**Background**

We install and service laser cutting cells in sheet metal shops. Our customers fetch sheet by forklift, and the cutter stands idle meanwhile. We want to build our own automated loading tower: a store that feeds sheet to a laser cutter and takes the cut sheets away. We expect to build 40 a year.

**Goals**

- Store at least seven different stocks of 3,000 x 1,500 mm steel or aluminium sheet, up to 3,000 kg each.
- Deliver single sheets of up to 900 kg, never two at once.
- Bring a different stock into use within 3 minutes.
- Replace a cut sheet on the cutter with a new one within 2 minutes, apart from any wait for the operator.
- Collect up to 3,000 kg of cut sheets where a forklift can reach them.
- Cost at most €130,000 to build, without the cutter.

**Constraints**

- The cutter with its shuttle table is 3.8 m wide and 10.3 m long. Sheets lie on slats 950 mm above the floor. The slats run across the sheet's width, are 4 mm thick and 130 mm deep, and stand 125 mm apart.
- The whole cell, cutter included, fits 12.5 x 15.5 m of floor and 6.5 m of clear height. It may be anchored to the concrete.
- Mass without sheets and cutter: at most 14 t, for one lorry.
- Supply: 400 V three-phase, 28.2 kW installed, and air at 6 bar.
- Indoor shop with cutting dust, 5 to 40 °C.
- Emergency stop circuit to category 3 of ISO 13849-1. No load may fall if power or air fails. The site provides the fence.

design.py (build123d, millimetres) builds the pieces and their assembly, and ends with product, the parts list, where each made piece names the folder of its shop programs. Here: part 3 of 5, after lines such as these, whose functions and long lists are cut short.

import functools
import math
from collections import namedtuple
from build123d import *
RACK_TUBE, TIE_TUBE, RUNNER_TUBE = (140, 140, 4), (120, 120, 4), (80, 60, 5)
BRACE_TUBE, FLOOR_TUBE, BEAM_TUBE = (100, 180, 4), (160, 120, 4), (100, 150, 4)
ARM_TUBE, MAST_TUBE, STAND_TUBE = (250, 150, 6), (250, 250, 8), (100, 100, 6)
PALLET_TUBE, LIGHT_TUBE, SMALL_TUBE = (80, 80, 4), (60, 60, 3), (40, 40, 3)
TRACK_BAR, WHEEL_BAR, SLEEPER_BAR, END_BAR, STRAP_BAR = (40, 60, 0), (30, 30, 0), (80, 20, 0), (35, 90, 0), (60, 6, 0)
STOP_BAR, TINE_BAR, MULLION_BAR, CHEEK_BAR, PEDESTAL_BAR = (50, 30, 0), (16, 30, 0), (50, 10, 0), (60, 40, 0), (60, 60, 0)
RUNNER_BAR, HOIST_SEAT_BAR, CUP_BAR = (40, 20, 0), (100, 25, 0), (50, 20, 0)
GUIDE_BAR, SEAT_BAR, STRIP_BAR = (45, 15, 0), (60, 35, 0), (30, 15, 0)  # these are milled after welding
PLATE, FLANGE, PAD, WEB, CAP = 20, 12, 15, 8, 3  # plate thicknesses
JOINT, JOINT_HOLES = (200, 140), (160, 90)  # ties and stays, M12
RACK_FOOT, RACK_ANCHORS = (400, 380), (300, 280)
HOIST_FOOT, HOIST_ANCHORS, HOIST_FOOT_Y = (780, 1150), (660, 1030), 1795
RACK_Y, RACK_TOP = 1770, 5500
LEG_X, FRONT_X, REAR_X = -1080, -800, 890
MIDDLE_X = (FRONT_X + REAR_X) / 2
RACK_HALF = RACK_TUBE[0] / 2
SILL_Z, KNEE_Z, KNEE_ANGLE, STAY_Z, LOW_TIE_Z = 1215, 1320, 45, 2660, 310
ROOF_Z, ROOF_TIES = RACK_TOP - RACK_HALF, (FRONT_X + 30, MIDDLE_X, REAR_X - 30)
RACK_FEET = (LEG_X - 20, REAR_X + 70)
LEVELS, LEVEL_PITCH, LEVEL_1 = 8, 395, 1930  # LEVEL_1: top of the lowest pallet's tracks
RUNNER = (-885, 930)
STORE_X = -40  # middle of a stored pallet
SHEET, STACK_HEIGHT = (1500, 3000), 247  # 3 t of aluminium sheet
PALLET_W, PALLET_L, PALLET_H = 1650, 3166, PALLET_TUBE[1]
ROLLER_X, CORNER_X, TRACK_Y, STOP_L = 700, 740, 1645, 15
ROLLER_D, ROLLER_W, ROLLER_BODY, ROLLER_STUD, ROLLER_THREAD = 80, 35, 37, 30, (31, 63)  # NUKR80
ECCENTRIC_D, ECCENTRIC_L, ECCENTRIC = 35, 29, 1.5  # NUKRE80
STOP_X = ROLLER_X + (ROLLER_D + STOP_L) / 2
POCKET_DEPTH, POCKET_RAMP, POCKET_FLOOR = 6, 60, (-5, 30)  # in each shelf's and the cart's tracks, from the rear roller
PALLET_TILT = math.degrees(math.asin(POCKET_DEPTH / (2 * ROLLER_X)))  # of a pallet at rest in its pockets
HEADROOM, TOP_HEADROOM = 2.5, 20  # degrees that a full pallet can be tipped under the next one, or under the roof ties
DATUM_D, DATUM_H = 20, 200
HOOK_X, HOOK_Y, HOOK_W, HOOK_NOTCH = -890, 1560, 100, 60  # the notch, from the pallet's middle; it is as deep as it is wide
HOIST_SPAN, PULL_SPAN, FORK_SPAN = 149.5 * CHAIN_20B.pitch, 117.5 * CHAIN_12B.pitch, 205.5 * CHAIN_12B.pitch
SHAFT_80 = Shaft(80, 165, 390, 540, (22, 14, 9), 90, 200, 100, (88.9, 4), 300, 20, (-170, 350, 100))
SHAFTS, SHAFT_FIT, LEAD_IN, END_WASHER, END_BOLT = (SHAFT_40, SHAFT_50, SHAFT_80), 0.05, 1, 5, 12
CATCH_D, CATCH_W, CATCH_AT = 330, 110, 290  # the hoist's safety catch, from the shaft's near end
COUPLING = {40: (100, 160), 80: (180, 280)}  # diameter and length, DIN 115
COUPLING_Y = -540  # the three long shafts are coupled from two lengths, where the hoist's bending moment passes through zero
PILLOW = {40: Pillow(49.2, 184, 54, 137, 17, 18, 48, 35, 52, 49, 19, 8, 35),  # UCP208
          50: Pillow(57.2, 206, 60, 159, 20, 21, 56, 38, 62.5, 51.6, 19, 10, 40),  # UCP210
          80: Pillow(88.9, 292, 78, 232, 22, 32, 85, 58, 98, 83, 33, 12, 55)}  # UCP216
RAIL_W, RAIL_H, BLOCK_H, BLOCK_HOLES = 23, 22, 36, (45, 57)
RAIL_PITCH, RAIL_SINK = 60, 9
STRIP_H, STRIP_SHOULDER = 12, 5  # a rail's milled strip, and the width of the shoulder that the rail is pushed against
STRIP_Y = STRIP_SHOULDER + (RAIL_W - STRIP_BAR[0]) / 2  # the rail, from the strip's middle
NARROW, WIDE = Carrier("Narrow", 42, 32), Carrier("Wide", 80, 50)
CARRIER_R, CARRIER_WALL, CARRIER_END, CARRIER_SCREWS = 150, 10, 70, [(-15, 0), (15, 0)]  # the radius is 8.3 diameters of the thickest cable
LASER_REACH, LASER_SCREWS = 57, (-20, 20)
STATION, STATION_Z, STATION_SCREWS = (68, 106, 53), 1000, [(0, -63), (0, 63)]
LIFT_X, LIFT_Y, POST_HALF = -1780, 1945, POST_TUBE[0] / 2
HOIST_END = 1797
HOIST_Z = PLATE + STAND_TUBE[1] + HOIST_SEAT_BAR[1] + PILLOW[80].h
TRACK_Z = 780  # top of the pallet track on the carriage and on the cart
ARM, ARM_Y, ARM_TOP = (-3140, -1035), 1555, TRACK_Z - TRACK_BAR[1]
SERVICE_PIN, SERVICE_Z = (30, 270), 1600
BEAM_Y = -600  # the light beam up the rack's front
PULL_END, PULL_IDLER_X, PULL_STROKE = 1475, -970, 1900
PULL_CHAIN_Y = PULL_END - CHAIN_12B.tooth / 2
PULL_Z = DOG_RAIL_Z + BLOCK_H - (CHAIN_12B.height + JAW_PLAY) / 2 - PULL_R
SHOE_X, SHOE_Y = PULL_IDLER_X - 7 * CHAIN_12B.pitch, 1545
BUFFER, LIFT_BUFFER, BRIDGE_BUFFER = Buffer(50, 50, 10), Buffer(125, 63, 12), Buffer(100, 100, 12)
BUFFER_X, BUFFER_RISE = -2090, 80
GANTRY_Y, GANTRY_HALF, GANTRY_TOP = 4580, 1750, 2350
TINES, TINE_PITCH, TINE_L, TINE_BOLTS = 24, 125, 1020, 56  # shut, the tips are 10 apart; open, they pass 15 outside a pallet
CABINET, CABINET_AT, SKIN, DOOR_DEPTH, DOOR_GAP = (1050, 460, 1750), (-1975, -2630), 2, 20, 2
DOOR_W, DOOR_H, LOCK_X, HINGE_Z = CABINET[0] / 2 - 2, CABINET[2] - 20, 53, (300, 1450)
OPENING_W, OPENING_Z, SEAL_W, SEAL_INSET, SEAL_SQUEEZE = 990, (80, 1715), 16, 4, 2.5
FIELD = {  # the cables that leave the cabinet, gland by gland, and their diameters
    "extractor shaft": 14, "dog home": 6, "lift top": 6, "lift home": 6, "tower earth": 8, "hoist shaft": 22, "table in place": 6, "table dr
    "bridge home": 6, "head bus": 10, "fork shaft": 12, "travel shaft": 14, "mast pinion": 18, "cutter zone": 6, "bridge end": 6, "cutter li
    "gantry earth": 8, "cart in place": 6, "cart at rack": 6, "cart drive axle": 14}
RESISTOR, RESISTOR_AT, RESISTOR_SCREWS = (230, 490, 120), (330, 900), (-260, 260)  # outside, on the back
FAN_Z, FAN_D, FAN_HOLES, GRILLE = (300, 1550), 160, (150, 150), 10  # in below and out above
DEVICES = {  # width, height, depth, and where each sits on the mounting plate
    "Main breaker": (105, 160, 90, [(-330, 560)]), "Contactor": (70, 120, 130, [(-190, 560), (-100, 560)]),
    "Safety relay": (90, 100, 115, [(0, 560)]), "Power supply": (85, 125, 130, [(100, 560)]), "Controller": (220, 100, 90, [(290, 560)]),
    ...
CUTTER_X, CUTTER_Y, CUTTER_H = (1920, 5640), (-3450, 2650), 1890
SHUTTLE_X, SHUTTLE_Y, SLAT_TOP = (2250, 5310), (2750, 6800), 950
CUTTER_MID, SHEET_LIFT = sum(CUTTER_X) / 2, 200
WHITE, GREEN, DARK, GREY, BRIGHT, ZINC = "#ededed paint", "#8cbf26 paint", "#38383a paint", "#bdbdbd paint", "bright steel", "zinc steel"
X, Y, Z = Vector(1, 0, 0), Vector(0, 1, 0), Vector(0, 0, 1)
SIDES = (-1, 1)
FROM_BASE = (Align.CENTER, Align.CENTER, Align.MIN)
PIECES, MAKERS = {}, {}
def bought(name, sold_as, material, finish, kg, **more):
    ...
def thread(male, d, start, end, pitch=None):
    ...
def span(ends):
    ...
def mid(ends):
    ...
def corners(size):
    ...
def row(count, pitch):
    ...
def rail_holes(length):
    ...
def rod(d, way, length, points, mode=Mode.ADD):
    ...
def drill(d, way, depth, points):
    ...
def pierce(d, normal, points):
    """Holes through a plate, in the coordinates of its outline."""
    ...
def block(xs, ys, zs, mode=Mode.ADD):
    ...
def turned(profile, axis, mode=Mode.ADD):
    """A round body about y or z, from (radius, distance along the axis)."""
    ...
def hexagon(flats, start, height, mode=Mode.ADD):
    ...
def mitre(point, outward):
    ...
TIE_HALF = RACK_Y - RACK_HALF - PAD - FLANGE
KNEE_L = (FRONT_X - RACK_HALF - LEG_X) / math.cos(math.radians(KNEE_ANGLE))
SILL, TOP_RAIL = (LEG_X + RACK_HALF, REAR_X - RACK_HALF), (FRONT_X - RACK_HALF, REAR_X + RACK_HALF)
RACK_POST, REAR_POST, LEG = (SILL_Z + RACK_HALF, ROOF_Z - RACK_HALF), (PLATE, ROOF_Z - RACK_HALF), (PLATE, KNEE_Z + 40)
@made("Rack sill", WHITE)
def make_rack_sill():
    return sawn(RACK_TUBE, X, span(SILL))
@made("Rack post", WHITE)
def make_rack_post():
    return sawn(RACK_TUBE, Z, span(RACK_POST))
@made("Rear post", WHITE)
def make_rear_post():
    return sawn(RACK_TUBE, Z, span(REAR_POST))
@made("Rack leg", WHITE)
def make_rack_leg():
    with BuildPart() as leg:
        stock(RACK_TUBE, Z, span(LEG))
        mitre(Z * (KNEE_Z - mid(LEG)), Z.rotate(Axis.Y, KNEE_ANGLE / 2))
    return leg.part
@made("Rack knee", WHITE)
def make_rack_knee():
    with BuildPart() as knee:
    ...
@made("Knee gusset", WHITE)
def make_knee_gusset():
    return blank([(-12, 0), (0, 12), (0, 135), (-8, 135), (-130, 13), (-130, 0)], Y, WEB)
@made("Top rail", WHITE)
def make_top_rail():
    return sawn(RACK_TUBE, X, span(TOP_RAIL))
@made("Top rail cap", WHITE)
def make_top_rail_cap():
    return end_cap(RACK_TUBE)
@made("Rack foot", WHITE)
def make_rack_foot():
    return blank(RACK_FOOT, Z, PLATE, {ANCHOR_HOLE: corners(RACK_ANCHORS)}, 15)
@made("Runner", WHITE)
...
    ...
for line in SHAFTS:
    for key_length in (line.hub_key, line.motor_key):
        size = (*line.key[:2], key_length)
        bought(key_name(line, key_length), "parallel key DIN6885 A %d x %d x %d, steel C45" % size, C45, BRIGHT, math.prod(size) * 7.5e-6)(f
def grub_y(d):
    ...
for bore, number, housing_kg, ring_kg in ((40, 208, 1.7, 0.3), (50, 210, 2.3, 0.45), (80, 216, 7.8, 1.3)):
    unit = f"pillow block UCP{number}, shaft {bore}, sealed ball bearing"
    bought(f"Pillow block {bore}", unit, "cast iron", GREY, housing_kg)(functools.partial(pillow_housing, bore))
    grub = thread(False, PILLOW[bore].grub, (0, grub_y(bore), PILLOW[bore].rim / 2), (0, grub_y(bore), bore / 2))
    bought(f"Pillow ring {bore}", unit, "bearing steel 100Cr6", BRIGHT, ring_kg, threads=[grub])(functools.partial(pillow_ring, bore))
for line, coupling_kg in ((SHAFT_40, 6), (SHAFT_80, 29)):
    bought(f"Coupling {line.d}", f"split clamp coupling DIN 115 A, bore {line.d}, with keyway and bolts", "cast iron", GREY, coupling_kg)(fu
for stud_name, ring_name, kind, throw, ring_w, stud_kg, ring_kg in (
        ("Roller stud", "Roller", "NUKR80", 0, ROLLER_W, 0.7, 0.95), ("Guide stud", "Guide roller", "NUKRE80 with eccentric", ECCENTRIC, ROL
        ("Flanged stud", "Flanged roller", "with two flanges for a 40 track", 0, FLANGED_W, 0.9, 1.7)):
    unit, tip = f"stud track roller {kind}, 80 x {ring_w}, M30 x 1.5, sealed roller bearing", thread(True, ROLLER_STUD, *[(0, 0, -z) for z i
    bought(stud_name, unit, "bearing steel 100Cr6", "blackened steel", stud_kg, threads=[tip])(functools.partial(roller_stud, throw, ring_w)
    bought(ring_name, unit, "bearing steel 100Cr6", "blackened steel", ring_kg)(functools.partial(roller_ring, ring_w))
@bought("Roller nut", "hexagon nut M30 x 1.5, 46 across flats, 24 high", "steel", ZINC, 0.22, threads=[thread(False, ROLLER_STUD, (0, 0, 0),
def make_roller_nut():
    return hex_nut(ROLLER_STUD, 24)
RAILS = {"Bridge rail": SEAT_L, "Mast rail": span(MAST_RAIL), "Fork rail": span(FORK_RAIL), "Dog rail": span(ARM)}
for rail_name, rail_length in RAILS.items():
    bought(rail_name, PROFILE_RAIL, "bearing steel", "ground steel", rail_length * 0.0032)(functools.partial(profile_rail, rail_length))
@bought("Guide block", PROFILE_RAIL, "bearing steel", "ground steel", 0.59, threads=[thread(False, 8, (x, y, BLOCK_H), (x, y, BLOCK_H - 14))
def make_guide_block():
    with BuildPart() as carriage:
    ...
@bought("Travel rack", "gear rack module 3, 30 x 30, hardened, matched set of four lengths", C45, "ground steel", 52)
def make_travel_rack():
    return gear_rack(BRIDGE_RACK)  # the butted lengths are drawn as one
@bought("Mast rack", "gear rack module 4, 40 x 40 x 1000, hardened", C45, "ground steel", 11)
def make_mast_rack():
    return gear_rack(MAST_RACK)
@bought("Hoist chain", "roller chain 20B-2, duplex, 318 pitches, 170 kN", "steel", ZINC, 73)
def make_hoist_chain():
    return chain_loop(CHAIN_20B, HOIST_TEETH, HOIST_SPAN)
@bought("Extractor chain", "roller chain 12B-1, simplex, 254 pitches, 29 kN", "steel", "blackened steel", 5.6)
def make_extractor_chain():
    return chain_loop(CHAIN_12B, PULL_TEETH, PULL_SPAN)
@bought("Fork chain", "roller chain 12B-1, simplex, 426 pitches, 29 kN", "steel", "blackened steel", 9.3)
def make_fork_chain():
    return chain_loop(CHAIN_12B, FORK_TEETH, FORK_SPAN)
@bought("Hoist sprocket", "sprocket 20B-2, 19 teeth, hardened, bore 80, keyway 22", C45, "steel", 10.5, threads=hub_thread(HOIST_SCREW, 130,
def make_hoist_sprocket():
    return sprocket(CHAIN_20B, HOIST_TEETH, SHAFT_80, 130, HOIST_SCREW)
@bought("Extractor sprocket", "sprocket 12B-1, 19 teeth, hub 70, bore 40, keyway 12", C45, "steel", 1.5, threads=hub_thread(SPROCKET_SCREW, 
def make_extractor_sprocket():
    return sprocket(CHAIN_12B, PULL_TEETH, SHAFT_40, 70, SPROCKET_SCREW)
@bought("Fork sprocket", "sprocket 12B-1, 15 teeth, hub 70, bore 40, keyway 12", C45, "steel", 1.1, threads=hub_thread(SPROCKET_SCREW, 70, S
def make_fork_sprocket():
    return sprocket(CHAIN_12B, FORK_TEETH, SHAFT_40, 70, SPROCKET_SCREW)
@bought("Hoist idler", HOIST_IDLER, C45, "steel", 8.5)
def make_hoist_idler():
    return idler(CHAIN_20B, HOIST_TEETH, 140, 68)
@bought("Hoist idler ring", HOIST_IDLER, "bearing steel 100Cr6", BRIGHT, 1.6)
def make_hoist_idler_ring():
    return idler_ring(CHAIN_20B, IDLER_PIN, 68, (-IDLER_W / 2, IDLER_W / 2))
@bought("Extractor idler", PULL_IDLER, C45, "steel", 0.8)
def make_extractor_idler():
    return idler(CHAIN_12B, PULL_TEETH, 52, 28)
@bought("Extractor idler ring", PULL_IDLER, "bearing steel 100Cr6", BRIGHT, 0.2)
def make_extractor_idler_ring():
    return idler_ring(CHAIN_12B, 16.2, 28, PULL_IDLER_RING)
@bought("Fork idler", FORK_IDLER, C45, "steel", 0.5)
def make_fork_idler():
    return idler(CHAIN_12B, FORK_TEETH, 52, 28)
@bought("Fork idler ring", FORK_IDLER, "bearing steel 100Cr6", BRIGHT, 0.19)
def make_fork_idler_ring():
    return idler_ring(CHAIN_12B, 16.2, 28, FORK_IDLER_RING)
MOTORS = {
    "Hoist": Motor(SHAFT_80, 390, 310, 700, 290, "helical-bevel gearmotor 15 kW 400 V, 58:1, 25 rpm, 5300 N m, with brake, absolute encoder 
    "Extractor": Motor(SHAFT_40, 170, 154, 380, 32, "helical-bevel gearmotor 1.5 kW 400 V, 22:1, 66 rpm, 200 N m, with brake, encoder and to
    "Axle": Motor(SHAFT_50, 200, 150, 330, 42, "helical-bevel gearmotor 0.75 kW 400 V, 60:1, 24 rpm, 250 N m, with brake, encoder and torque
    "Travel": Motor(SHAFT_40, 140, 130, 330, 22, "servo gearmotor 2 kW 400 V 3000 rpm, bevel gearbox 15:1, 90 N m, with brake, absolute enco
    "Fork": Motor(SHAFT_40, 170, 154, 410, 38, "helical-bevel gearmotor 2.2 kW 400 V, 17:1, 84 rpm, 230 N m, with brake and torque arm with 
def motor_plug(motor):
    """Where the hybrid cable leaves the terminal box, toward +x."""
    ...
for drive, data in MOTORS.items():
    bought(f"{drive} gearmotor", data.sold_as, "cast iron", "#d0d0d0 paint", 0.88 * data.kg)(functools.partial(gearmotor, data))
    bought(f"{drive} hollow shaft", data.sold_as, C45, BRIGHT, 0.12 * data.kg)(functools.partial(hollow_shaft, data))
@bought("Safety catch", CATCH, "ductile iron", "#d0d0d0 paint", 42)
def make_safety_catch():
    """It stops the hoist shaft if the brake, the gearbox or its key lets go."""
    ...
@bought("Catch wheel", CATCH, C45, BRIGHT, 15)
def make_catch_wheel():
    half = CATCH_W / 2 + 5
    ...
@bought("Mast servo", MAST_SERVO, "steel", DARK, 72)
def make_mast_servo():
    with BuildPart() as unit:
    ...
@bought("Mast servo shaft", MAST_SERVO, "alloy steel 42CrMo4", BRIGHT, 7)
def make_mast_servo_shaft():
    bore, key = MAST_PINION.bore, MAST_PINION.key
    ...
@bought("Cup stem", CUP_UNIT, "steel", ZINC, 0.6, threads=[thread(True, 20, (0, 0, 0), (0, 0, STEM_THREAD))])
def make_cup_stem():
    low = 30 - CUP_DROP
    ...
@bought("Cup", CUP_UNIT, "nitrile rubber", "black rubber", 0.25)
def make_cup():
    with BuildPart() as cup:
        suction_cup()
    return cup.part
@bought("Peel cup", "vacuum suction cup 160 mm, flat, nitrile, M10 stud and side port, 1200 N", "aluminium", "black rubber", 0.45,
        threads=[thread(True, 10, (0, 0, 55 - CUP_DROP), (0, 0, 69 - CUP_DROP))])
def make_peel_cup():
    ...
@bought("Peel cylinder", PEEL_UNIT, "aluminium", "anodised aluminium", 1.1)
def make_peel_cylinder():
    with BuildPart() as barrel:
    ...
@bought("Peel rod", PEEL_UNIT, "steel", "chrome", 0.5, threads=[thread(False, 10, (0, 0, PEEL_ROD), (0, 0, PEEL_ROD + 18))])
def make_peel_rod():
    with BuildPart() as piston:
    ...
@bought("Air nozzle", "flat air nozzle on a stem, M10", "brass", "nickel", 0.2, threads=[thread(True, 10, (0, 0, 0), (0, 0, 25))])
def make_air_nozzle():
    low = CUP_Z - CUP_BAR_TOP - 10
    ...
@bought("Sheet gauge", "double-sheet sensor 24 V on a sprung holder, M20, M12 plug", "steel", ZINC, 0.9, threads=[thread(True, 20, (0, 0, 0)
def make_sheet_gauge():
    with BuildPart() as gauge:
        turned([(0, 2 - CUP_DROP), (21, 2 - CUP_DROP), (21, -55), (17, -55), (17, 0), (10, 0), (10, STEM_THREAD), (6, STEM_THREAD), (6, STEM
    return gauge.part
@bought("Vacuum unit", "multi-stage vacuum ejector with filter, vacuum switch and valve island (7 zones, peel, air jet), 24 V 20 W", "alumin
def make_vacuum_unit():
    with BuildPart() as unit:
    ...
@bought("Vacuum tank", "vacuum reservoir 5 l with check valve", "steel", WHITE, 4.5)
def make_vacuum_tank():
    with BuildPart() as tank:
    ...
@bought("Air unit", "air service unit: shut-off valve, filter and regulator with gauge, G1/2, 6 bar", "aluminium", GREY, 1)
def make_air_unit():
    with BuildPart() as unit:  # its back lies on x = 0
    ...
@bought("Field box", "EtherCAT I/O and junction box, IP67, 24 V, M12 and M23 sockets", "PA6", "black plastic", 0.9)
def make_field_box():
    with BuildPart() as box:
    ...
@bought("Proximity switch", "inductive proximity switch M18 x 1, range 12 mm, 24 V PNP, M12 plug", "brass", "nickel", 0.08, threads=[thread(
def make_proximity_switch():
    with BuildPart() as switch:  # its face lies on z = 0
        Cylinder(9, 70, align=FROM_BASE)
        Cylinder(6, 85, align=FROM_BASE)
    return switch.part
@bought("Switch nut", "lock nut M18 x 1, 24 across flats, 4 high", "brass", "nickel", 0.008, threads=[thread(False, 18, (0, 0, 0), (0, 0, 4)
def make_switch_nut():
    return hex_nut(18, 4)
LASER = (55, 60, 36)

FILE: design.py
@bought("Laser sensor", "laser distance sensor, 10 m, repeats to 0.5 mm, 24 V, IO-Link, M12 plug", "zinc", "dark grey paint", 0.2)
def make_laser_sensor():
    holes = [(x, 0, LASER[2]) for x in LASER_SCREWS]
    with BuildPart() as sensor:  # it looks along y
        Box(*LASER, align=FROM_BASE)
        drill(24, -Y, 2, [(0, LASER[1] / 2, LASER[2] / 2)])
        rod(12, -Y, 12, [(0, -LASER[1] / 2, LASER[2] / 2)])
        drill(5.5, -Z, LASER[2], holes)
        drill(10, -Z, LASER[2] / 2, holes)
    return sensor.part


MUSHROOM = [(14.75, 0), (14.75, 20), (20, 20), (20, 34), (15, 39), (0, 39)]
STOP_STATION = "control station IP65 with emergency stop switch, 2 NC, and release button, 24 V"


@bought("Stop station", STOP_STATION, "PC", "yellow plastic", 0.22)
def make_stop_station():
    with BuildPart() as box:
        Box(*STATION, align=FROM_BASE)
        fillet(box.edges().filter_by(Axis.Z), 6)
        Box(30, STATION[1] + 36, CAP, align=FROM_BASE)
        rod(28, Z, 12, [(0, -26, STATION[2])])  # release button
        pierce(5.5, Z, STATION_SCREWS)
    return box.part


@bought("Station button", STOP_STATION, "PA6", "red plastic", 0.04)
def make_station_button():
    with BuildPart() as button:
        turned([(0, 0), *MUSHROOM], Z)
    return button.part


def carrier_end(carrier):
    """The chain leaves along x, and bends toward z."""
    with BuildPart() as end:
        Box(CARRIER_END, carrier.inside + 2 * CARRIER_WALL, carrier.height, align=FROM_BASE)
        block((-CARRIER_END, CARRIER_END), (-carrier.inside / 2, carrier.inside / 2), (CAP, carrier.height), Mode.SUBTRACT)
        pierce(5.5, Z, CARRIER_SCREWS)
    return end.part


for size, end_kg in ((NARROW, 0.07), (WIDE, 0.12)):
    bought(f"{size.name} carrier end", f"end bracket with strain relief, sold with its energy chain, {size.inside} wide inside, {size.height} high, radius {CARRIER_R}",
           "PA6-GF30", "black plastic", end_kg)(functools.partial(carrier_end, size))


@bought("Pin knob", "ball knob DIN 319, 40, with M10 stud", "bakelite", "black plastic", 0.06, threads=[thread(True, 10, (0, 0, 0), (0, 0, -PAD))])
def make_pin_knob():
    with BuildPart() as knob:
        with Locations(Z * 17):
            Sphere(20)
        mitre((0, 0, 0), -Z)
        rod(10, -Z, PAD, [(0, 0, 0)])
    return knob.part


EARTH_SEAT, EARTH_WIRE = 4, Vector(28, 0, 7.5)  # where the lug lies, and where the wire leaves it


@bought("Earth stud", "earthing stud M8 x 12 on a weld disc 40", "mild steel", "copper", 0.027, threads=[thread(True, 8, (0, 0, EARTH_SEAT), (0, 0, EARTH_SEAT + 12))])
def make_earth_stud():
    with BuildPart() as stud:
        turned([(0, 0), (20, 0), (20, 2), (8, 2), (8, EARTH_SEAT), (0, EARTH_SEAT)], Z)
        rod(8, Z, 12, [Z * EARTH_SEAT])
    return stud.part


@bought("Earth lug", "ring cable lug M8 for an earth wire", "copper", "tin", 0.006)
def make_earth_lug():
    with BuildPart() as lug:
        rod(16, Z, 1, [Z * EARTH_SEAT])
        block((0, 20), (-3.5, 3.5), (EARTH_SEAT, EARTH_SEAT + 1))
        rod(9, -X, 14, [EARTH_WIRE])
        drill(8.4, Z, 1, [Z * EARTH_SEAT])
    return lug.part


def buffer(size):
    with BuildPart() as bobbin:
        Cylinder(size.d / 2, size.h, align=FROM_BASE)
        rod(size.stud, -Z, PAD, [(0, 0, 0)])
    return bobbin.part


for buffer_name, size, buffer_kg, rating in (  # a pair takes 72 J from a trolley, 1.6 kJ from the lift with its weight, and 780 J from the bridge
        ("Buffer", BUFFER, 0.16, "rubber buffer %d x %d with M%d stud"),
        ("Lift buffer", LIFT_BUFFER, 0.7, "cellular polyurethane crane buffer %d x %d with M%d stud, 1 kJ at 70%% of its height"),
        ("Bridge buffer", BRIDGE_BUFFER, 0.6, "cellular polyurethane crane buffer %d x %d with M%d stud, 800 J at 70%% of its height")):
    bought(buffer_name, rating % size, "rubber" if size == BUFFER else "TPU", "black rubber", buffer_kg,
           threads=[thread(True, size.stud, (0, 0, 0), (0, 0, -PAD))])(functools.partial(buffer, size))


# ================================================================ bought: cabinet fittings
def device(name):
    """A unit on the mounting plate, its back on y = 0, with a screw tab above and below."""
    w, h, d, _ = DEVICES[name]
    with BuildPart() as case:
        block((-w / 2, w / 2), (-CAP, 0), (-h / 2 - 18, h / 2 + 18))
        block((-w / 2, w / 2), (-0.7 * d, 0), (-h / 2, h / 2))  # the terminals lie on these shoulders
        block((-w / 2, w / 2), (-d, 0), (-0.35 * h, 0.35 * h))
        block((-0.3 * w, 0.3 * w), (-d, 2 - d), (0, 0.25 * h), Mode.SUBTRACT)
        pierce(5.5, Y, [(0, s * (h / 2 + 10)) for s in SIDES])
    return case.part


for device_name, device_kg, rating in (
        ("Main breaker", 1.6, "moulded-case circuit breaker, 3 poles, 400 V 63 A"), ("Contactor", 1, "contactor, 3 poles, 400 V 65 A, coil 24 V"),
        ("Safety relay", 0.5, "safety relay, six two-channel inputs, monitored reset, category 3, 24 V"), ("Power supply", 1.3, "power supply 400 V to 24 V 20 A"),
        ("Controller", 1, "EtherCAT motion controller with 32 inputs and 16 outputs, 24 V"), ("Hoist inverter", 9, "inverter 18.5 kW 400 V 39 A with heat sink, blower and brake output"),
        ("Mast drive", 5, "servo drive 5.5 kW 400 V 21 A with heat sink, blower and brake output"), ("Bridge drive", 2.7, "servo drive 2 kW 400 V 13 A with heat sink, blower and brake output"),
        ("Small inverter", 1.6, "inverter 2.2 kW 400 V 5.5 A with heat sink, blower and brake output"),
        *[(f"{branch} breaker", 0.35, f"miniature circuit breaker, 3 poles, 400 V {amps} A") for branch, amps in (("Supply", 6), ("Servo", 25), ("Inverter", 16))],
        ("Terminal strip", 1.8, "terminal blocks with fuses and earth terminals on a rail, 400 V")):
    bought(device_name, rating, "PC-ABS V0", "dark grey plastic", device_kg)(functools.partial(device, device_name))


@bought("Braking resistor", "braking resistor 30 ohm 3 kW, caged, with thermal switch", "steel", ZINC, 8)
def make_braking_resistor():
    w, h, d = RESISTOR
    with BuildPart() as cage:  # its back lies on y = 0
        block((-w / 2, w / 2), (0, CAP), (-h / 2 - 30, h / 2 + 30))
        block((-w / 2, w / 2), (0, d), (-h / 2, h / 2))
        for z in row(14, 32):
            block((20 - w / 2, w / 2 - 20), (d - 4, d), (z - 4, z + 4), Mode.SUBTRACT)
        pierce(9, Y, [(0, z) for z in RESISTOR_SCREWS])
    return cage.part


STOP, ISOLATOR = "emergency stop switch, mushroom head, hole 22.5, 24 V, 2 NC", "main isolator switch, 3 poles, 400 V 63 A, lockable, hole 22.5"
LOCK = "quarter-turn cabinet lock with escutcheon, cam, stops and friction spring, hole 22.5"
BARREL, RING_NUT = ([thread(male, 22, (0, 0, -SKIN), (0, 0, -10), 1.5)] for male in (True, False))


@bought("Stop button", STOP, "PA6", "red plastic", 0.04, threads=BARREL)
def make_stop_button():
    with BuildPart() as button:
        turned([(0, -10), (11, -10), (11, 0), *MUSHROOM], Z)
    return button.part


def contact_block(size):
    with BuildPart() as contacts:
        rod(29, -Z, 8, [-Z * SKIN])
        drill(22, -Z, 8, [-Z * SKIN])
        block((-size[0] / 2, size[0] / 2), (-size[1] / 2, size[1] / 2), (-size[2], -10))
    return contacts.part


@bought("Stop contacts", STOP, "PA6", "grey plastic", 0.03, threads=RING_NUT)
def make_stop_contacts():
    return contact_block((30, 38, 47))


def push_button():
    with BuildPart() as button:
        turned([(0, -10), (11, -10), (11, 0), (14.75, 0), (14.75, 10), (11, 10), (11, 13), (0, 13)], Z)
    return button.part


for button_name, colour, kind in (("Start button", "green", "push button, 1 NO"), ("Reset button", "blue", "push button, 1 NO"), ("Warning lamp", "orange", "flashing LED lamp with buzzer, 1 W")):
    bought(button_name, f"{kind}, hole 22.5, 24 V", "PA6", f"{colour} plastic", 0.02, threads=BARREL)(push_button)


@bought("Button contacts", "terminal element with ring nut for a button or lamp, hole 22.5, 24 V", "PA6", "grey plastic", 0.03, threads=RING_NUT)
def make_button_contacts():
    return contact_block((30, 38, 47))


TOUCH_PANEL = "touch panel 5.7 inch, IP65, hole 22.5, 24 V 7 W, Ethernet"


@bought("Touch panel", TOUCH_PANEL, "PC-ABS V0", "dark grey plastic", 0.25, threads=BARREL)
def make_touch_panel():
    with BuildPart() as panel:
        Box(163, 129, 17, align=FROM_BASE)
        block((-58, 58), (-43, 43), (16, 17), Mode.SUBTRACT)
        rod(22, -Z, 10, [(0, 0, 0)])
    return panel.part


@bought("Panel module", TOUCH_PANEL, "PC-ABS V0", "grey plastic", 0.15, threads=RING_NUT)
def make_panel_module():
    return contact_block((118, 98, 47))


@bought("Isolator handle", ISOLATOR, "PA6", "grey plastic", 0.06, threads=BARREL)
def make_isolator_handle():
    with BuildPart() as handle:
        turned([(0, -10), (11, -10), (11, 0), (28, 0), (28, 14), (0, 14)], Z)
        block((-6, 6), (-26, 26), (14, 34))
    return handle.part


@bought("Isolator", ISOLATOR, "PA6", "grey plastic", 0.25, threads=RING_NUT)
def make_isolator():
    return contact_block((60, 70, 75))


CAM_DEPTH = DOOR_DEPTH + DOOR_GAP + MULLION_BAR[1] + CAP + 0.2


@bought("Door lock", LOCK, "zinc", "chrome", 0.05, threads=BARREL)
def make_door_lock():
    with BuildPart() as lock:
        turned([(6.05, 0.1 - CAM_DEPTH), (9, 0.1 - CAM_DEPTH), (9, -10), (11, -10), (11, 0), (14, 0), (14, 5), (9.1, 5), (9.1, 0), (6.05, 0)], Z)
        with BuildSketch():  # escutcheon
            with Locations((0, -60)):
                RectangleRounded(32, 156, 8)
            Circle(12, mode=Mode.SUBTRACT)
        extrude(amount=3)
    return lock.part


@bought("Lock nut", LOCK, "steel", ZINC, 0.015, threads=RING_NUT)
def make_lock_nut():
    with BuildPart() as nut:
        hexagon(27, -10, 10 - SKIN)
        drill(22, -Z, 10, [(0, 0, 0)])
    return nut.part


@bought("Lock spindle", LOCK, "zinc", "chrome", 0.03)
def make_lock_spindle():
    with BuildPart() as spindle:
        turned([(0, -CAM_DEPTH), (6, -CAM_DEPTH), (6, 0.05), (9, 0.05), (9, 5), (0, 5)], Z)
        block((-4, 4), (-4, 4), (-CAM_DEPTH - 4, -CAM_DEPTH))
        block((-1.5, 1.5), (-6, 6), (1, 5), Mode.SUBTRACT)
    return spindle.part


@bought("Lock cam", LOCK, "steel", ZINC, 0.025)
def make_lock_cam():
    with BuildPart() as cam:
        block((-26, 11), (-10, 10), (-CAM_DEPTH - 4, -CAM_DEPTH))
        block((-4, 4), (-4, 4), (-CAM_DEPTH - 4, -CAM_DEPTH), Mode.SUBTRACT)
        with BuildSketch(Plane.YZ.offset(-10)):  # the tongue's ramps draw the door in on its seal
            Polygon((3, -CAM_DEPTH), (10, -CAM_DEPTH - SEAL_SQUEEZE - 0.5), (10, -CAM_DEPTH), align=None)
            mirror(about=Plane.YZ)
        extrude(amount=-16, mode=Mode.SUBTRACT)
    return cam.part


FAN = "cabinet filter fan 180 mm, 24 V 25 W, 300 m3/h, with grille"


@bought("Fan", FAN, "PBT-GF30", "black plastic", 0.8, threads=[thread(False, 5, (x, y, -SKIN), (x, y, -18)) for x, y in corners(FAN_HOLES)])
def make_fan():
    with BuildPart() as fan:
        block((-90, 90), (-90, 90), (-50, -SKIN))
        drill(FAN_D, -Z, 50, [(0, 0, 0)])
        rod(60, -Z, 42, [Z * -8])
        with Locations(*[Rot(0, 0, 72 * k) * Pos(54, 0, -28) * Rot(45, 0, 0) for k in range(5)]):  # blades
            Box(56, 36, 2)
        drill(5, -Z, 18, corners(FAN_HOLES))
    return fan.part


@bought("Fan grille", FAN, "ABS V0", "#e0e0e0 plastic", 0.25)
def make_fan_grille():
    with BuildPart() as grille:
        Box(200, 200, GRILLE, align=FROM_BASE)
        with GridLocations(1, 16, 1, 9):
            Box(136, 10, 2 * GRILLE, mode=Mode.SUBTRACT)
        pierce(5.5, Z, corners(FAN_HOLES))
    return grille.part


HINGE = "weld-on lift-off hinge 14 x 80 with leaves"


@bought("Hinge pin half", HINGE, "mild steel", WHITE, 0.2)
def make_hinge_pin_half():
    with BuildPart() as half:
        rod(14, -Z, 40, [(0, 0, 0)])
        block((-7, 7), (0, 45), (-40, -2))
        rod(8, Z, 25, [(0, 0, 0)])
    return half.part


@bought("Hinge cup half", HINGE, "mild steel", WHITE, 0.08)
def make_hinge_cup_half():
    with BuildPart() as half:
        rod(14, Z, 40, [(0, 0, 0)])
        block((-7, 7), (-16, 0), (2, 40))
        drill(8.2, Z, 27, [(0, 0, 0)])
    return half.part


@bought("Door seal", "self-adhesive hollow door seal, EPDM, 16 x 22.5, by the metre", "rubber EPDM", "black rubber", 0.5)
def make_door_seal():
    w, h = DOOR_W - 2 * SEAL_INSET, DOOR_H - 2 * SEAL_INSET
    with BuildPart() as seal:  # drawn solid and at its free height
        with BuildSketch():
            RectangleRounded(w, h, 2 * SEAL_W)
            RectangleRounded(w - 2 * SEAL_W, h - 2 * SEAL_W, SEAL_W, mode=Mode.SUBTRACT)
        extrude(amount=DOOR_DEPTH - SKIN + DOOR_GAP + SEAL_SQUEEZE)
    return seal.part


def grommet(d):
    with BuildPart() as rubber:
        turned([(d / 2, -SKIN - 4), (15, -SKIN - 4), (16.8, -SKIN), (16, -SKIN), (16, 0), (20, 0), (20, 4), (d / 2, 4)], Z)
    return rubber.part


for bore in sorted(set(FIELD.values())):
    bought(f"Grommet {bore}", f"cable entry grommet with strain relief, hole 32, for a cable of {bore}", "rubber EPDM", "black rubber", 0.01)(functools.partial(grommet, bore))


# ================================================================ what it works on: the stock, and the cutter, a machine of its own
CUTTER = "fibre laser cutter 3015, enclosed, with shuttle table"
DOOR_X, CUTTER_BLEND, ROOF_SEAM_Y = (2700, 4250, 5100), 50, -2570
LOUVRE_Z, LATCH_Y, LATCH_Z, CUTTER_LOCK = (*range(790, 940, 45), *range(1040, 1480, 45)), (-2560, -1580, 1680), 570, (4310, 990)


@bought("Sheet stack", "aluminium sheet 3000 x 1500, stack of 3 t", "aluminium", "#b4b4b8 paint", 3000, prop=True)
def make_sheet_stack():
    with BuildPart() as stack:
        Box(*SHEET, STACK_HEIGHT, align=FROM_BASE)
    return stack.part


@bought("Sheet", "aluminium sheet 3000 x 1500 x 4", "aluminium", "#b4b4b8 paint", 49, prop=True)
def make_sheet():
    with BuildPart() as sheet:
        Box(*SHEET, 4, align=FROM_BASE)
    return sheet.part


@bought("Cutter body", CUTTER, "steel", "#333333 paint", 6500, prop=True)
def make_cutter_body():
    front, left = CUTTER_Y[0], CUTTER_X[0]
    with BuildPart() as body:
        block(CUTTER_X, CUTTER_Y, (0, CUTTER_H - 10))
        fillet(body.faces().sort_by(Axis.Y)[0].edges().sort_by(Axis.Z)[1:], CUTTER_BLEND)
        for x in DOOR_X:  # door seams
            block((x - 8, x + 8), (front, front + 15), (170, CUTTER_H - 90), Mode.SUBTRACT)
        block((2430, DOOR_X[0] - 40), (front, front + 10), (170, CUTTER_H - 90), Mode.SUBTRACT)
        block((left, left + 8), (front + 70, front + 370), (760, 1490), Mode.SUBTRACT)  # sunk side panel
        with Locations(*[(left, front + y, z) for y in (150, 290) for z in LOUVRE_Z]):  # vents
            Box(60, 120, 22, mode=Mode.SUBTRACT)
        block((CUTTER_MID - 1000, CUTTER_MID + 1000), (CUTTER_Y[1] - 300, CUTTER_Y[1]), (700, 1100), Mode.SUBTRACT)  # table gate
    return body.part


@bought("Cutter roof", CUTTER, "steel", "#fafafa paint", 400, prop=True)
def make_cutter_roof():
    with BuildPart() as roof:
        block((CUTTER_X[0], CUTTER_X[1] - 60), (CUTTER_Y[0] + CUTTER_BLEND, CUTTER_Y[1]), (CUTTER_H - 10, CUTTER_H))
        block(CUTTER_X, (ROOF_SEAM_Y - 12, ROOF_SEAM_Y), (CUTTER_H - 5, CUTTER_H), Mode.SUBTRACT)
        block((5300, 5360), (ROOF_SEAM_Y, CUTTER_Y[1]), (CUTTER_H, CUTTER_H + 20))  # rail of the sliding roof
        block((5380, 5540), (-1250, 1100), (CUTTER_H, CUTTER_H + 60))
        block((2300, 2650), (-3260, -3200), (CUTTER_H, CUTTER_H + 25))
    return roof.part


@bought("Cutter side", CUTTER, "steel", "#dcdcdc paint", 110, prop=True)
def make_cutter_side():
    with BuildPart() as side:
        block((-10, 10), (-2790, 2300), (630, CUTTER_H - 10))
    return side.part


@bought("Cutter handle", CUTTER, "aluminium", GREEN, 2, prop=True)
def make_cutter_handle():
    with BuildPart() as handle:
        block((3400, 3430), (CUTTER_Y[0] - 50, CUTTER_Y[0]), (630, 1750))
        block((3400, 3430), (CUTTER_Y[0] - 28, CUTTER_Y[0]), (670, 1710), Mode.SUBTRACT)
    return handle.part


@bought("Cutter latch", CUTTER, "zinc", "chrome", 0.1, prop=True)
def make_cutter_latch():
    with BuildPart() as latch:
        Box(36, 60, 6, align=FROM_BASE)
        Cylinder(12, 14, align=FROM_BASE)
    return latch.part


@bought("Cutter door rail", CUTTER, "aluminium", "#9a9a9a paint", 9, prop=True)
def make_cutter_door_rail():
    with BuildPart() as rail:
        block((2400, DOOR_X[2]), (CUTTER_Y[0] - 40, CUTTER_Y[0]), (95, 145))
    return rail.part

@bought("Cutter window", CUTTER, "acrylic", "#2f5a40 plastic", 1, prop=True)
def make_cutter_window():
    with BuildPart() as window:
        block((4370, 4940), (CUTTER_Y[0] - 6, CUTTER_Y[0]), (1080, 1290))
    return window.part


@bought("Cutter display", CUTTER, "ABS", "#d8d8d8 plastic", 1, prop=True)
def make_cutter_display():
    with BuildPart() as display:
        block((4560, 4840), (CUTTER_Y[0] - 12, CUTTER_Y[0]), (1370, 1470))
    return display.part


@bought("Shuttle table", CUTTER, "steel", "#333333 paint", 1500, prop=True)
def make_shuttle_table():
    with BuildPart() as table:
        block((SHUTTLE_X[0] + 20, SHUTTLE_X[1] - 20), (CUTTER_Y[1], SHUTTLE_Y[1] - 20), (0, 560))
        block((SHUTTLE_X[0] + 120, SHUTTLE_X[1] - 120), (SHUTTLE_Y[0], SHUTTLE_Y[1] - 20), (560, SLAT_TOP - 130))
        with Locations(*[(CUTTER_MID, GANTRY_Y + y, SLAT_TOP - 65) for y in row(TINES + 1, TINE_PITCH)]):  # slats
            Box(SHEET[0] + 100, 4, 130)
    return table.part


@bought("Shuttle skirt", CUTTER, "steel", "#e6e6e6 paint", 120, prop=True)
def make_shuttle_skirt():
    with BuildPart() as skirt:
        block(SHUTTLE_X, (3300, SHUTTLE_Y[1]), (200, 560))
        for y in (3300, SHUTTLE_Y[1] - 440):  # covers of the lifting posts
            block((SHUTTLE_X[0] - 130, SHUTTLE_X[1] + 130), (y, y + 420), (0, 620))
        block((SHUTTLE_X[0] + 20, SHUTTLE_X[1] - 20), (CUTTER_Y[1], SHUTTLE_Y[1] - 20), (0, 620), Mode.SUBTRACT)
    return skirt.part


# ================================================================ putting it together
PLACES, BODIES, JOINS, JOINTS, COUPLES, STOPS, MOUNTED, PLUGS, DRIVEN_BY, CARRIERS = {}, {"frame": []}, [], [], [], [], [], {}, {}, {}
FLIP, TURN = Rot(180, 0, 0), Rot(0, 0, 180)


def facing(point, z, x=None):
    """The place of a copy whose own z, and x if given, point those ways."""
    return Location(Plane(point, x_dir=x, z_dir=z))


def handed(point, side, turn):
    """A copy that is turned over or round on the negative side."""
    return Pos(point) * turn if side < 0 else Pos(point)


def rounded(vector):
    return [round(v, 4) + 0 for v in Vector(vector)]

@functools.cache
def box_corners(name):
    box = MAKERS[name]().bounding_box(optimal=False)
    return [Pos(x, y, z) for x in (box.min.X, box.max.X) for y in (box.min.Y, box.max.Y) for z in (box.min.Z, box.max.Z)]


def extent(name, place, way):
    reach = [(place * corner).position.dot(way) for corner in box_corners(name)]
    return min(reach), max(reach)


def copies(name):
    return [MAKERS[name]().moved(place) for place in PLACES[name]]


class Group:
    """Copies that are put together in order. Points and ways are given in the group's frame; a way is where a copy comes from."""

    def __init__(self, name, body="frame", frame=Location()):
        self.name, self.body, self.frame, self.steps, self.weldment = name, body, frame, [], []

    def point(self, point):
        return (self.frame * Pos(point)).position

    def way(self, way):
        return self.point(way) - self.frame.position

    def copy(self, name, place, body=None):
        PLACES.setdefault(name, []).append(self.frame * (place if isinstance(place, Location) else Pos(place)))
        copy = f"{name}-{len(PLACES[name])}"
        BODIES.setdefault(body or self.body, []).append(copy)
        return copy

    def step(self, names, way, travel=None, **how):
        if way is not None:
            name = names[-1].rpartition("-")[0]
            travel = travel or span(extent(name, PLACES[name][-1], self.way(way))) + 10
            how = {"from": rounded(self.way(way)), "travel": round(travel)}
        self.steps.append({"put": names, **(how if self.steps else {})})
        return names

    def put(self, name, way, places, travel=None, body=None, **how):
        return self.step([self.copy(name, place, body) for place in places], way, travel, **how)

    def unit(self, parts, way, places, travel=None):
        """The parts of a bought unit, {piece: body}, go in together."""
        return self.step([self.copy(name, place, body) for place in places for name, body in parts.items()], way, travel)

    def screw(self, name, way, points, body=None):
        return self.put(name, way, [facing(point, way) for point in points], body=body)

    def weld(self, name, way, places, travel=None):
        """Puts the copies, and MAG-welds each to the pieces of this weldment that it abuts."""
        names = self.put(name, way, places, travel)
        for copy, place in zip(names, PLACES[name][-len(names):]):
            box, solid = [extent(name, place, axis) for axis in (X, Y, Z)], MAKERS[name]().moved(place)
            for other, other_box, other_solid in self.weldment:
                lap = sorted(min(a[1], b[1]) - max(a[0], b[0]) for a, b in zip(box, other_box))
                if lap[0] > -0.1 and lap[1] > 1 and solid.distance_to(other_solid) < 0.1:
                    JOINS.append([copy, other, "weld"])
            self.weldment.append((copy, box, solid))
        return names

    def cap(self, name, tubes, axis, ends=SIDES):
        """Welds caps over the ends of level tubes that lie along the axis."""
        places = [(tube, self.frame.inverse() * PLACES[tube][int(k) - 1]) for tube, k in (copy.rsplit("-", 1) for copy in tubes)]
        for e in ends:
            centres = [place.position + axis * (e * (round(span(extent(tube, place, axis)), 1) + CAP) / 2) for tube, place in places]
            self.weld(name, axis * e, [facing(centre, axis, Z.cross(axis)) for centre in centres])

    def add(self, group, way=None, travel=None, **how):
        self.steps.append({"group": group.name, "steps": group.steps})
        self.steps.append({"put": ["@" + group.name], **(how or {"from": rounded(self.way(way)), "travel": travel})})

    def slide(self, name, on, moves, at, axis, travel, **more):
        JOINTS.append({"name": name, "type": "slide", "on": on, "moves": moves, "at": rounded(self.point(at)), "axis": rounded(self.way(axis)), "range": list(travel), **more})

    def hinge(self, moves, on, at, axis, **more):
        JOINTS.append({"name": moves, "type": "hinge", "on": on, "moves": moves, "at": rounded(self.point(at)), "axis": rounded(self.way(axis)), **more})

    def strip(self, name, rail):
        """Welds on the seat of the rail that will lie there."""
        self.weld(name, Plane(rail).z_dir, [rail * Pos(0, -STRIP_Y, STRIP_BAR[1] / 2 - STRIP_H)])

    def rail(self, name, place, way=None):
        """A profile rail with its screws."""
        up = Plane(place).z_dir
        self.put(name, way or up, [place])
        self.screw("Screw M6x20", up, [(place * Pos(x, 0, RAIL_H - RAIL_SINK)).position for x in rail_holes(RAILS[name])])

    def bracket(self, root, rise, back):
        """Welds a switch's bracket on, and gives the place of its hole."""
        self.weld("Sensor bracket", rise, [facing(root, back, rise)])
        return facing(Vector(root) + rise * SENSOR_RISE, back, rise)

    def sensor(self, name, hole, reach):
        """Its target passes across its face; it is screwed in or out to set the gap, and locked."""
        back = Plane(hole).z_dir
        self.put("Proximity switch", back, [hole * Pos(0, 0, -reach)], 75)
        self.put("Switch nut", back, [hole * Pos(0, 0, WEB / 2)], 90 - reach)
        PLUGS[name] = (self.body, self.point(hole.position + back * (85 - reach)), self.way(back))

    def earth(self, name, point, out, wire):
        place = facing(point, out, wire)
        self.weld("Earth stud", out, [place])
        self.put("Earth lug", out, [place])
        self.put("Nut M8", out, [place * Pos(0, 0, EARTH_SEAT + 1)])
        PLUGS[name] = (self.body, self.point((place * Pos(EARTH_WIRE)).position), self.way(wire))

    def laser(self, name, root, out):
        """A distance sensor that looks up, on its bracket."""
        bracket = facing(root, out.cross(Z), out)
        place, back = bracket * Pos(LASER_REACH, 0, WEB / 2), out.cross(Z)
        self.weld("Laser bracket", out, [bracket])
        self.put("Laser sensor", back, [place])
        self.screw("Screw M5x25", back, [(place * Pos(x, 0, LASER[2] / 2)).position for x in LASER_SCREWS])
        PLUGS[name] = (self.body, self.point((place * Pos(0, -LASER[1] / 2 - 12, LASER[2] / 2)).position), -Z)

    def carrier(self, name, size, place, seat="Carrier pad", turn=Location()):
        """One end of an energy chain, on a welded seat."""
        up = Plane(place).z_dir
        self.weld(seat, up, [place * Pos(0, 0, -WEB / 2) * turn])
        self.put(f"{size.name} carrier end", up, [place])
        self.screw("Screw M5x8", up, [(place * Pos(*hole, CAP)).position for hole in CARRIER_SCREWS])
        CARRIERS.setdefault(name, {})[self.body] = Plane(self.frame * place * Pos(0, 0, size.height / 2))

    def anchor(self, points):
        for x, y in points:
            MOUNTED.extend(self.put("Floor anchor", Z, [(x, y, PLATE)], 190))


def seats(shaft, end, frame, middle=()):
    """Where the seat plates of a cross shaft lie; middle: the places of any bearings between its ends."""
    return [frame * Pos(0, y, -PILLOW[shaft.d].h - PLATE / 2) for y in (shaft.bearing - end, *middle, end - shaft.bearing)]


def cross_shaft(host, name, frame, bar, wheel, screw, drive=None, turn=0, travel=300, way=None, middle=()):
    """Builds a shaft with its gearmotor, bearings and two wheels aside, and bolts it to the host. In its frame it lies along y, with its seats below."""
    shaft, (start, end) = BARS[bar]
    g, p, spin = Group(name, name, host.frame * frame), PILLOW[shaft.d], Rot(0, turn, 0)
    up, floor, feet, arms, wheels = Z.rotate(Axis.Y, turn), shaft.d / 2 - shaft.key[2], [], [], []

    def key(group, y, length=shaft.hub_key):
        group.put(key_name(shaft, length), up, [spin * facing((0, y, floor), Z, Y)])

    def pillow(y, s, distance):
        place = handed(Y * y, s, TURN)
        g.step([g.copy(f"Pillow block {shaft.d}", place, host.body), g.copy(f"Pillow ring {shaft.d}", spin * place)], Y * s, distance + p.ring)
        g.put(f"Set screw M{p.grub}x{p.grub}", up, [spin * place * Pos(0, grub_y(shaft.d), (shaft.d - SHAFT_FIT) / 2 + p.grub)])
        feet.extend((x, y, p.foot - p.h) for x in row(2, p.bolts))

    bars = g.put(bar, Z, [spin])
    if drive:
        at = Y * (end - shaft.motor)
        key(g, at.Y, shaft.motor_key)
        DRIVEN_BY[name] = g.step([g.copy(f"{drive} gearmotor", at, host.body), g.copy(f"{drive} hollow shaft", spin * Pos(at))], Y, shaft.journal + 10)
        PLUGS[name] = (host.body, g.point(motor_plug(MOTORS[drive]) + at), g.way(X))
        arms.append(1)
    for y in middle:
        pillow(y, -1, y - start)
    if start == COUPLING_Y:
        tail = Group(f"{name} tail", name, g.frame)
        key(g, start + shaft.hub / 2)
        coupling = g.put(f"Coupling {shaft.d}", -Y, [spin * Pos(0, start, 0)])[0]
        JOINS.extend([coupling, copy, "clamp"] for copy in bars + tail.put(f"{drive} tail shaft", Z, [spin]))
        key(tail, start - shaft.hub / 2)
        g.add(tail, -Y, COUPLING[shaft.d][1])
    if shaft == SHAFT_80:
        at = Y * (CATCH_AT - end)
        key(g, at.Y)
        g.step([g.copy("Safety catch", at, host.body), g.copy("Catch wheel", spin * Pos(at))], -Y, CATCH_AT + CATCH_W)
        arms.append(-1)
    for s in SIDES:
        tip, length = spin * handed(Y * (s * end), s, TURN), 20 if screw[0] == 12 else 12
        pillow(s * (end - shaft.bearing), s, shaft.bearing)
        g.put(f"Hub spacer {shaft.d}", Y * s, [tip * Pos(0, -shaft.hub, 0)], shaft.bearing)
        key(g, s * (end - shaft.hub / 2))
        wheels += g.put(wheel, Y * s, [tip])
        g.put(f"Set screw M{screw[0]}x{length}", up, [tip * Pos(0, screw[1], floor + shaft.key[1] + length)])
        g.screw(f"End washer {shaft.d}", Y * s, [Y * (s * (end + END_WASHER / 2))])
        g.screw(f"Bolt M{END_BOLT}x25", Y * s, [Y * (s * (end + END_WASHER))])
    out = Plane(frame).z_dir
    host.add(g, way or out, travel)
    host.screw(f"Bolt M{shaft.bolt}x{p.screw}", out, [(frame * Pos(foot)).position for foot in feet])
    if arms:
        host.screw(f"Bolt M{shaft.bolt}x{p.screw + 25}", out, [(frame * Pos(shaft.arm, s * (end - shaft.bearing), 3 * shaft.bolt - p.h)).position for s in arms])
    g.hinge(name, host.body, (0, 0, 0), Y)
    return wheels


def chain_drive(host, chain, place, feed, driven, shaft, idle, second=None):
    """Threads a chain on. driven, shaft, idle and second are each a joint and its copy in the chain; feed is the travel for one turn of the shaft."""
    loop = host.put(chain, None, [place], in_place="threaded")[0]
    for follower, driver, ratio in ((shaft, driven, {"ratio": 360 / feed}), (idle, shaft, {}), (second, shaft, {"ratio": feed / 360})):
        if follower and driver:
            COUPLES.append({"follows": follower[0], "drive": driver[0], "between": [follower[1], driver[1]], "belt": loop, **ratio})


def bolted_idler(host, kind, body, centre, side, ring):
    """An idler sprocket on a bolt through its slotted bracket."""
    out, centre = Y * side, Vector(centre)
    wheel = host.unit({f"{kind} idler": body, f"{kind} idler ring": None}, X if kind == "Extractor" else out, [handed(centre, side, TURN) * Rot(0, 180, 0)], 130)[0]
    host.screw("Bolt M16x80", out, [centre + out * ring[1]])
    host.screw("Nut M16", -out, [centre + out * (ring[0] - FLANGE)])
    host.hinge(body, host.body, centre, Y)
    return wheel


def joint_bolts(g, place, bolt="Bolt M12x25", holes=JOINT_HOLES):
    """Four bolts through the plate that lies at place."""
    g.screw(bolt, Plane(place).z_dir, [(place * Pos(x, y, FLANGE / 2)).position for x, y in corners(holes)])


def side_name(side):
    return "near" if side < 0 else "far"


# ---------------------------------------------------------------- rack
TIES = [(x, ROOF_Z, X) for x in ROOF_TIES] + [(REAR_X, LOW_TIE_Z, Z)]


def side_frame(s):
    g, y, inward = Group(f"{side_name(s)} side frame"), s * RACK_Y, Y * -s
    g.weld("Rack sill", Z, [(mid(SILL), y, SILL_Z)])
    g.weld("Rear post", X, [(REAR_X, y, mid(REAR_POST))])
    g.weld("Rack leg", -X, [(LEG_X, y, mid(LEG))])
    g.weld("Rack post", inward, [(x, y, mid(RACK_POST)) for x in (FRONT_X, MIDDLE_X)])
    g.weld("Knee gusset", inward, [(FRONT_X - RACK_HALF, y, RACK_POST[0])], 100)
    g.weld("Rack knee", inward, [Pos(LEG_X, y, KNEE_Z) * Rot(0, -KNEE_ANGLE, 0) * Pos(KNEE_L / 2, 0, 0)])
    top = g.weld("Top rail", Z, [(mid(TOP_RAIL), y, ROOF_Z)])
    g.cap("Top rail cap", top, X, [1])
    MOUNTED.extend(g.weld("Rack foot", -Z, [(x, y, PLATE / 2) for x in RACK_FEET]))
    tracks = [LEVEL_1 + k * LEVEL_PITCH for k in range(-1, LEVELS)]
    runners = g.weld("Runner", inward, [(mid(RUNNER), y - s * (RACK_HALF + RUNNER_TUBE[0] / 2), z - RUNNER_BAR[1] - RUNNER_TUBE[1] / 2) for z in tracks])
    g.cap("Runner cap", runners, X)
    g.tracks = g.weld("Runner track", inward, [(mid(RUNNER), s * TRACK_Y, z - RUNNER_BAR[1] / 2) for z in tracks[1:]], 80)
    g.stops = g.weld("Roller stop", inward, [(STORE_X + STOP_X, s * TRACK_Y, z + TRACK_BAR[1] / 2) for z in tracks[1:]])
    g.weld("Joint pad", inward, [facing((x, y - s * (RACK_HALF + PAD / 2), z), inward, long) for x, z, long in TIES])
    g.weld("Joint pad", -X, [facing((TOP_RAIL[0] - PAD / 2, y, ROOF_Z), -X, Y)])
    g.weld("Joint pad", -inward, [facing((FRONT_X, y + s * (RACK_HALF + PAD / 2), STAY_Z), -inward, Z)])
    if s < 0:  # it measures the height of the carriage's end, whatever the chains' stretch and wear
        g.laser("lift level", (LEG_X - 40, y + RACK_HALF, 200), inward)
    return g


def pallet(level):
    front = Pos(-ROLLER_X, 0, ROLLER_D / 2)
    g = Group(f"pallet {level + 1}", f"pallet {level + 1}", Pos(STORE_X, 0, LEVEL_1 + level * LEVEL_PITCH) * front * Rot(0, PALLET_TILT, 0) * front.inverse())
    end_y = PALLET_L / 2 + END_BAR[0] / 2
    g.weld("Pallet end", Y, [(0, end_y, PALLET_H - END_BAR[1] / 2)])
    g.weld("Pallet tube", Z, [(x, 0, PALLET_H / 2) for x in row(5, (PALLET_W - PALLET_TUBE[0]) / 4)])
    g.weld("Pallet end", -Y, [Pos(0, -end_y, PALLET_H - END_BAR[1] / 2) * TURN])
    straps = g.weld("Pallet strap", Z, [(0, y, PALLET_H + STRAP_BAR[1] / 2) for y in row(4, 900)])
    g.weld("Pallet hook", Z, [handed((HOOK_X, s * HOOK_Y, PALLET_H + FLANGE / 2), s, FLIP) for s in SIDES])
    g.weld("Corner plate", Z, [(CORNER_X, s * HOOK_Y, PALLET_H + FLANGE / 2) for s in SIDES])
    g.weld("Datum pin", Z, [(SHEET[0] / 2 + DATUM_D, s * 1000, PALLET_H) for s in SIDES] + [(0, (SHEET[1] + DATUM_D) / 2, PALLET_H)])
    for s, parts in zip(SIDES, (("Roller stud", "Roller"), ("Flanged stud", "Flanged roller"))):
        g.rollers = g.unit(dict.fromkeys(parts), Y * s, [facing((a * ROLLER_X, s * (PALLET_L / 2 + END_BAR[0]), ROLLER_D / 2), Y * s) for a in SIDES], 70)
        g.screw("Roller nut", Y * -s, [(a * ROLLER_X, s * PALLET_L / 2, ROLLER_D / 2) for a in SIDES])
    stack = g.put("Sheet stack", Z, [(DATUM_D / 2, 0, PALLET_H + STRAP_BAR[1])])[0]
    JOINS.extend([stack, strap, "rests"] for strap in straps)
    return g


def rack(site):
    for s in SIDES:
        frame = side_frame(s)
        site.add(frame, Z, 600)
        site.anchor([(at + x, s * RACK_Y + y) for at in RACK_FEET for x, y in corners(RACK_ANCHORS)])
    for k, (x, z, long) in enumerate(TIES):
        g = Group(f"rack tie {k + 1}")
        g.weld("Rack tie", Z, [(x, 0, z)])
        plates = [facing((x, s * (TIE_HALF + FLANGE / 2), z), Y * -s, long) for s in SIDES]
        for s, place in zip(SIDES, plates):
            g.weld("Joint plate", Y * s, [place])
        if k == 0:
            g.weld("Laser target", -X, [Pos(x - TIE_TUBE[0] / 2, BEAM_Y, z - 45) * TURN])
        site.add(g, Z if long == X else X, 200)
        for place in plates:
            joint_bolts(site, place)
    for level in range(LEVELS):
        g = pallet(level)
        site.add(g, path=[[0, 0, POCKET_DEPTH + 2], [-2200, 0, 0]])
        # The pallet leaves its runners for the carriage, and goes on with it and with the cart; its joint is the first of these ways only
        # It pivots on its front rollers while the rear ones climb their ramps; the joints turn it level first and then slide it
        front, tilt, pivot = f"{g.name} front roller", f"{g.name} tilt", g.point((-ROLLER_X, TRACK_Y, ROLLER_D / 2))
        _, front_roller, _, rear_roller = g.rollers
        BODIES[g.name].remove(front_roller)
        BODIES[front] = [front_roller]
        site.slide(g.name, "frame", front, pivot, -X, (0, PULL_STROKE), after={tilt: PALLET_TILT}, comes_out=True, lifts_off=True)
        site.hinge(g.name, front, pivot, -Y, name=tilt, range=[0, TOP_HEADROOM if level == LEVELS - 1 else HEADROOM])
        STOPS.append({"joint": g.name, "at": 0, "between": [rear_roller, frame.stops[level]]})
        STOPS.append({"joint": tilt, "at": 0, "between": [rear_roller, frame.tracks[level]]})


def level_lift(level):
    return LEVEL_1 + level * LEVEL_PITCH - TRACK_Z


# ---------------------------------------------------------------- elevator
HOIST_FRAME, PULL_FRAME = Pos(LIFT_X, 0, HOIST_Z), Pos(PULL_IDLER_X - PULL_SPAN, 0, PULL_Z)


def hoist_base():
    g = Group("hoist base")
    g.weld("Hoist sill", Z, [(LIFT_X, 0, PLATE + FLOOR_TUBE[1] / 2)])
    MOUNTED.extend(g.weld("Hoist foot", -Z, [handed((LIFT_X, s * HOIST_FOOT_Y, PLATE / 2), s, TURN) for s in SIDES]))
    stands = [(LIFT_X + mid(SHAFT_80.seat), s * (HOIST_END - SHAFT_80.bearing)) for s in SIDES]
    pedestals = g.weld("Hoist pedestal", Z, [(*at, PLATE + STAND_TUBE[1] / 2) for at in stands])
    g.cap("Stand cap", pedestals, X)
    g.weld("Hoist seat", Z, [(*at, PLATE + STAND_TUBE[1] + HOIST_SEAT_BAR[1] / 2) for at in stands])
    g.weld("Buffer post", Z, [(BUFFER_X, s * ARM_Y, mid(BUFFER_POST)) for s in SIDES])
    g.weld("Buffer cap", Z, [(BUFFER_X, s * ARM_Y, BUFFER_POST[1] + PAD / 2) for s in SIDES])
    for s in SIDES:
        g.weld("Middle pedestal", X * s, [handed((LIFT_X + s * (FLOOR_TUBE[0] + PEDESTAL_BAR[0]) / 2, 0, (HOIST_Z - PILLOW[80].h) / 2), s, TURN)])
    holders = [Vector(LIFT_X + x, -LIFT_Y - 40, PLATE) for x in (230, 300)]
    g.weld("Pin holder", Z, [at + Z * (PIN_HOLDER_H / 2) for at in holders])
    g.earth("tower earth", (LIFT_X - 350, -LIFT_Y, PLATE), Z, -X)
    JOINS.extend([pin, "Hoist foot-1", "rests"] for pin in g.put("Service pin", Z, holders))
    g.screw("Pin knob", Z, [at + Z * SERVICE_PIN[1] for at in holders])
    g.buffers = g.screw("Lift buffer", Z, [(BUFFER_X, s * ARM_Y, BUFFER_POST[1] + PAD) for s in SIDES])
    return g


def dog(s):
    g = Group(f"{side_name(s)} dog", f"{side_name(s)} dog")
    g.weld("Dog shoe", Z, [handed((SHOE_X, s * SHOE_Y, SHOE_TOP - FLANGE / 2), s, FLIP)])
    g.weld("Dog web", Z, [(SHOE_X, s * PULL_CHAIN_Y, SHOE_TOP)])
    g.weld("Dog", Y * s, [facing((STORE_X + HOOK_X, s * DOG_ROOT, TOOTH_Z), Y * s)])
    return g


def guide_rollers(g, way, holes):
    """Their eccentrics stand in the middle of their range."""
    studs = [Vector(hole) + Z * ECCENTRIC for hole in holes]
    g.unit({"Guide stud": None, "Guide roller": None}, way, [facing(stud, way, Z) for stud in studs], 70)
    g.screw("Roller nut", -way, [stud - way * END_BAR[0] for stud in studs])
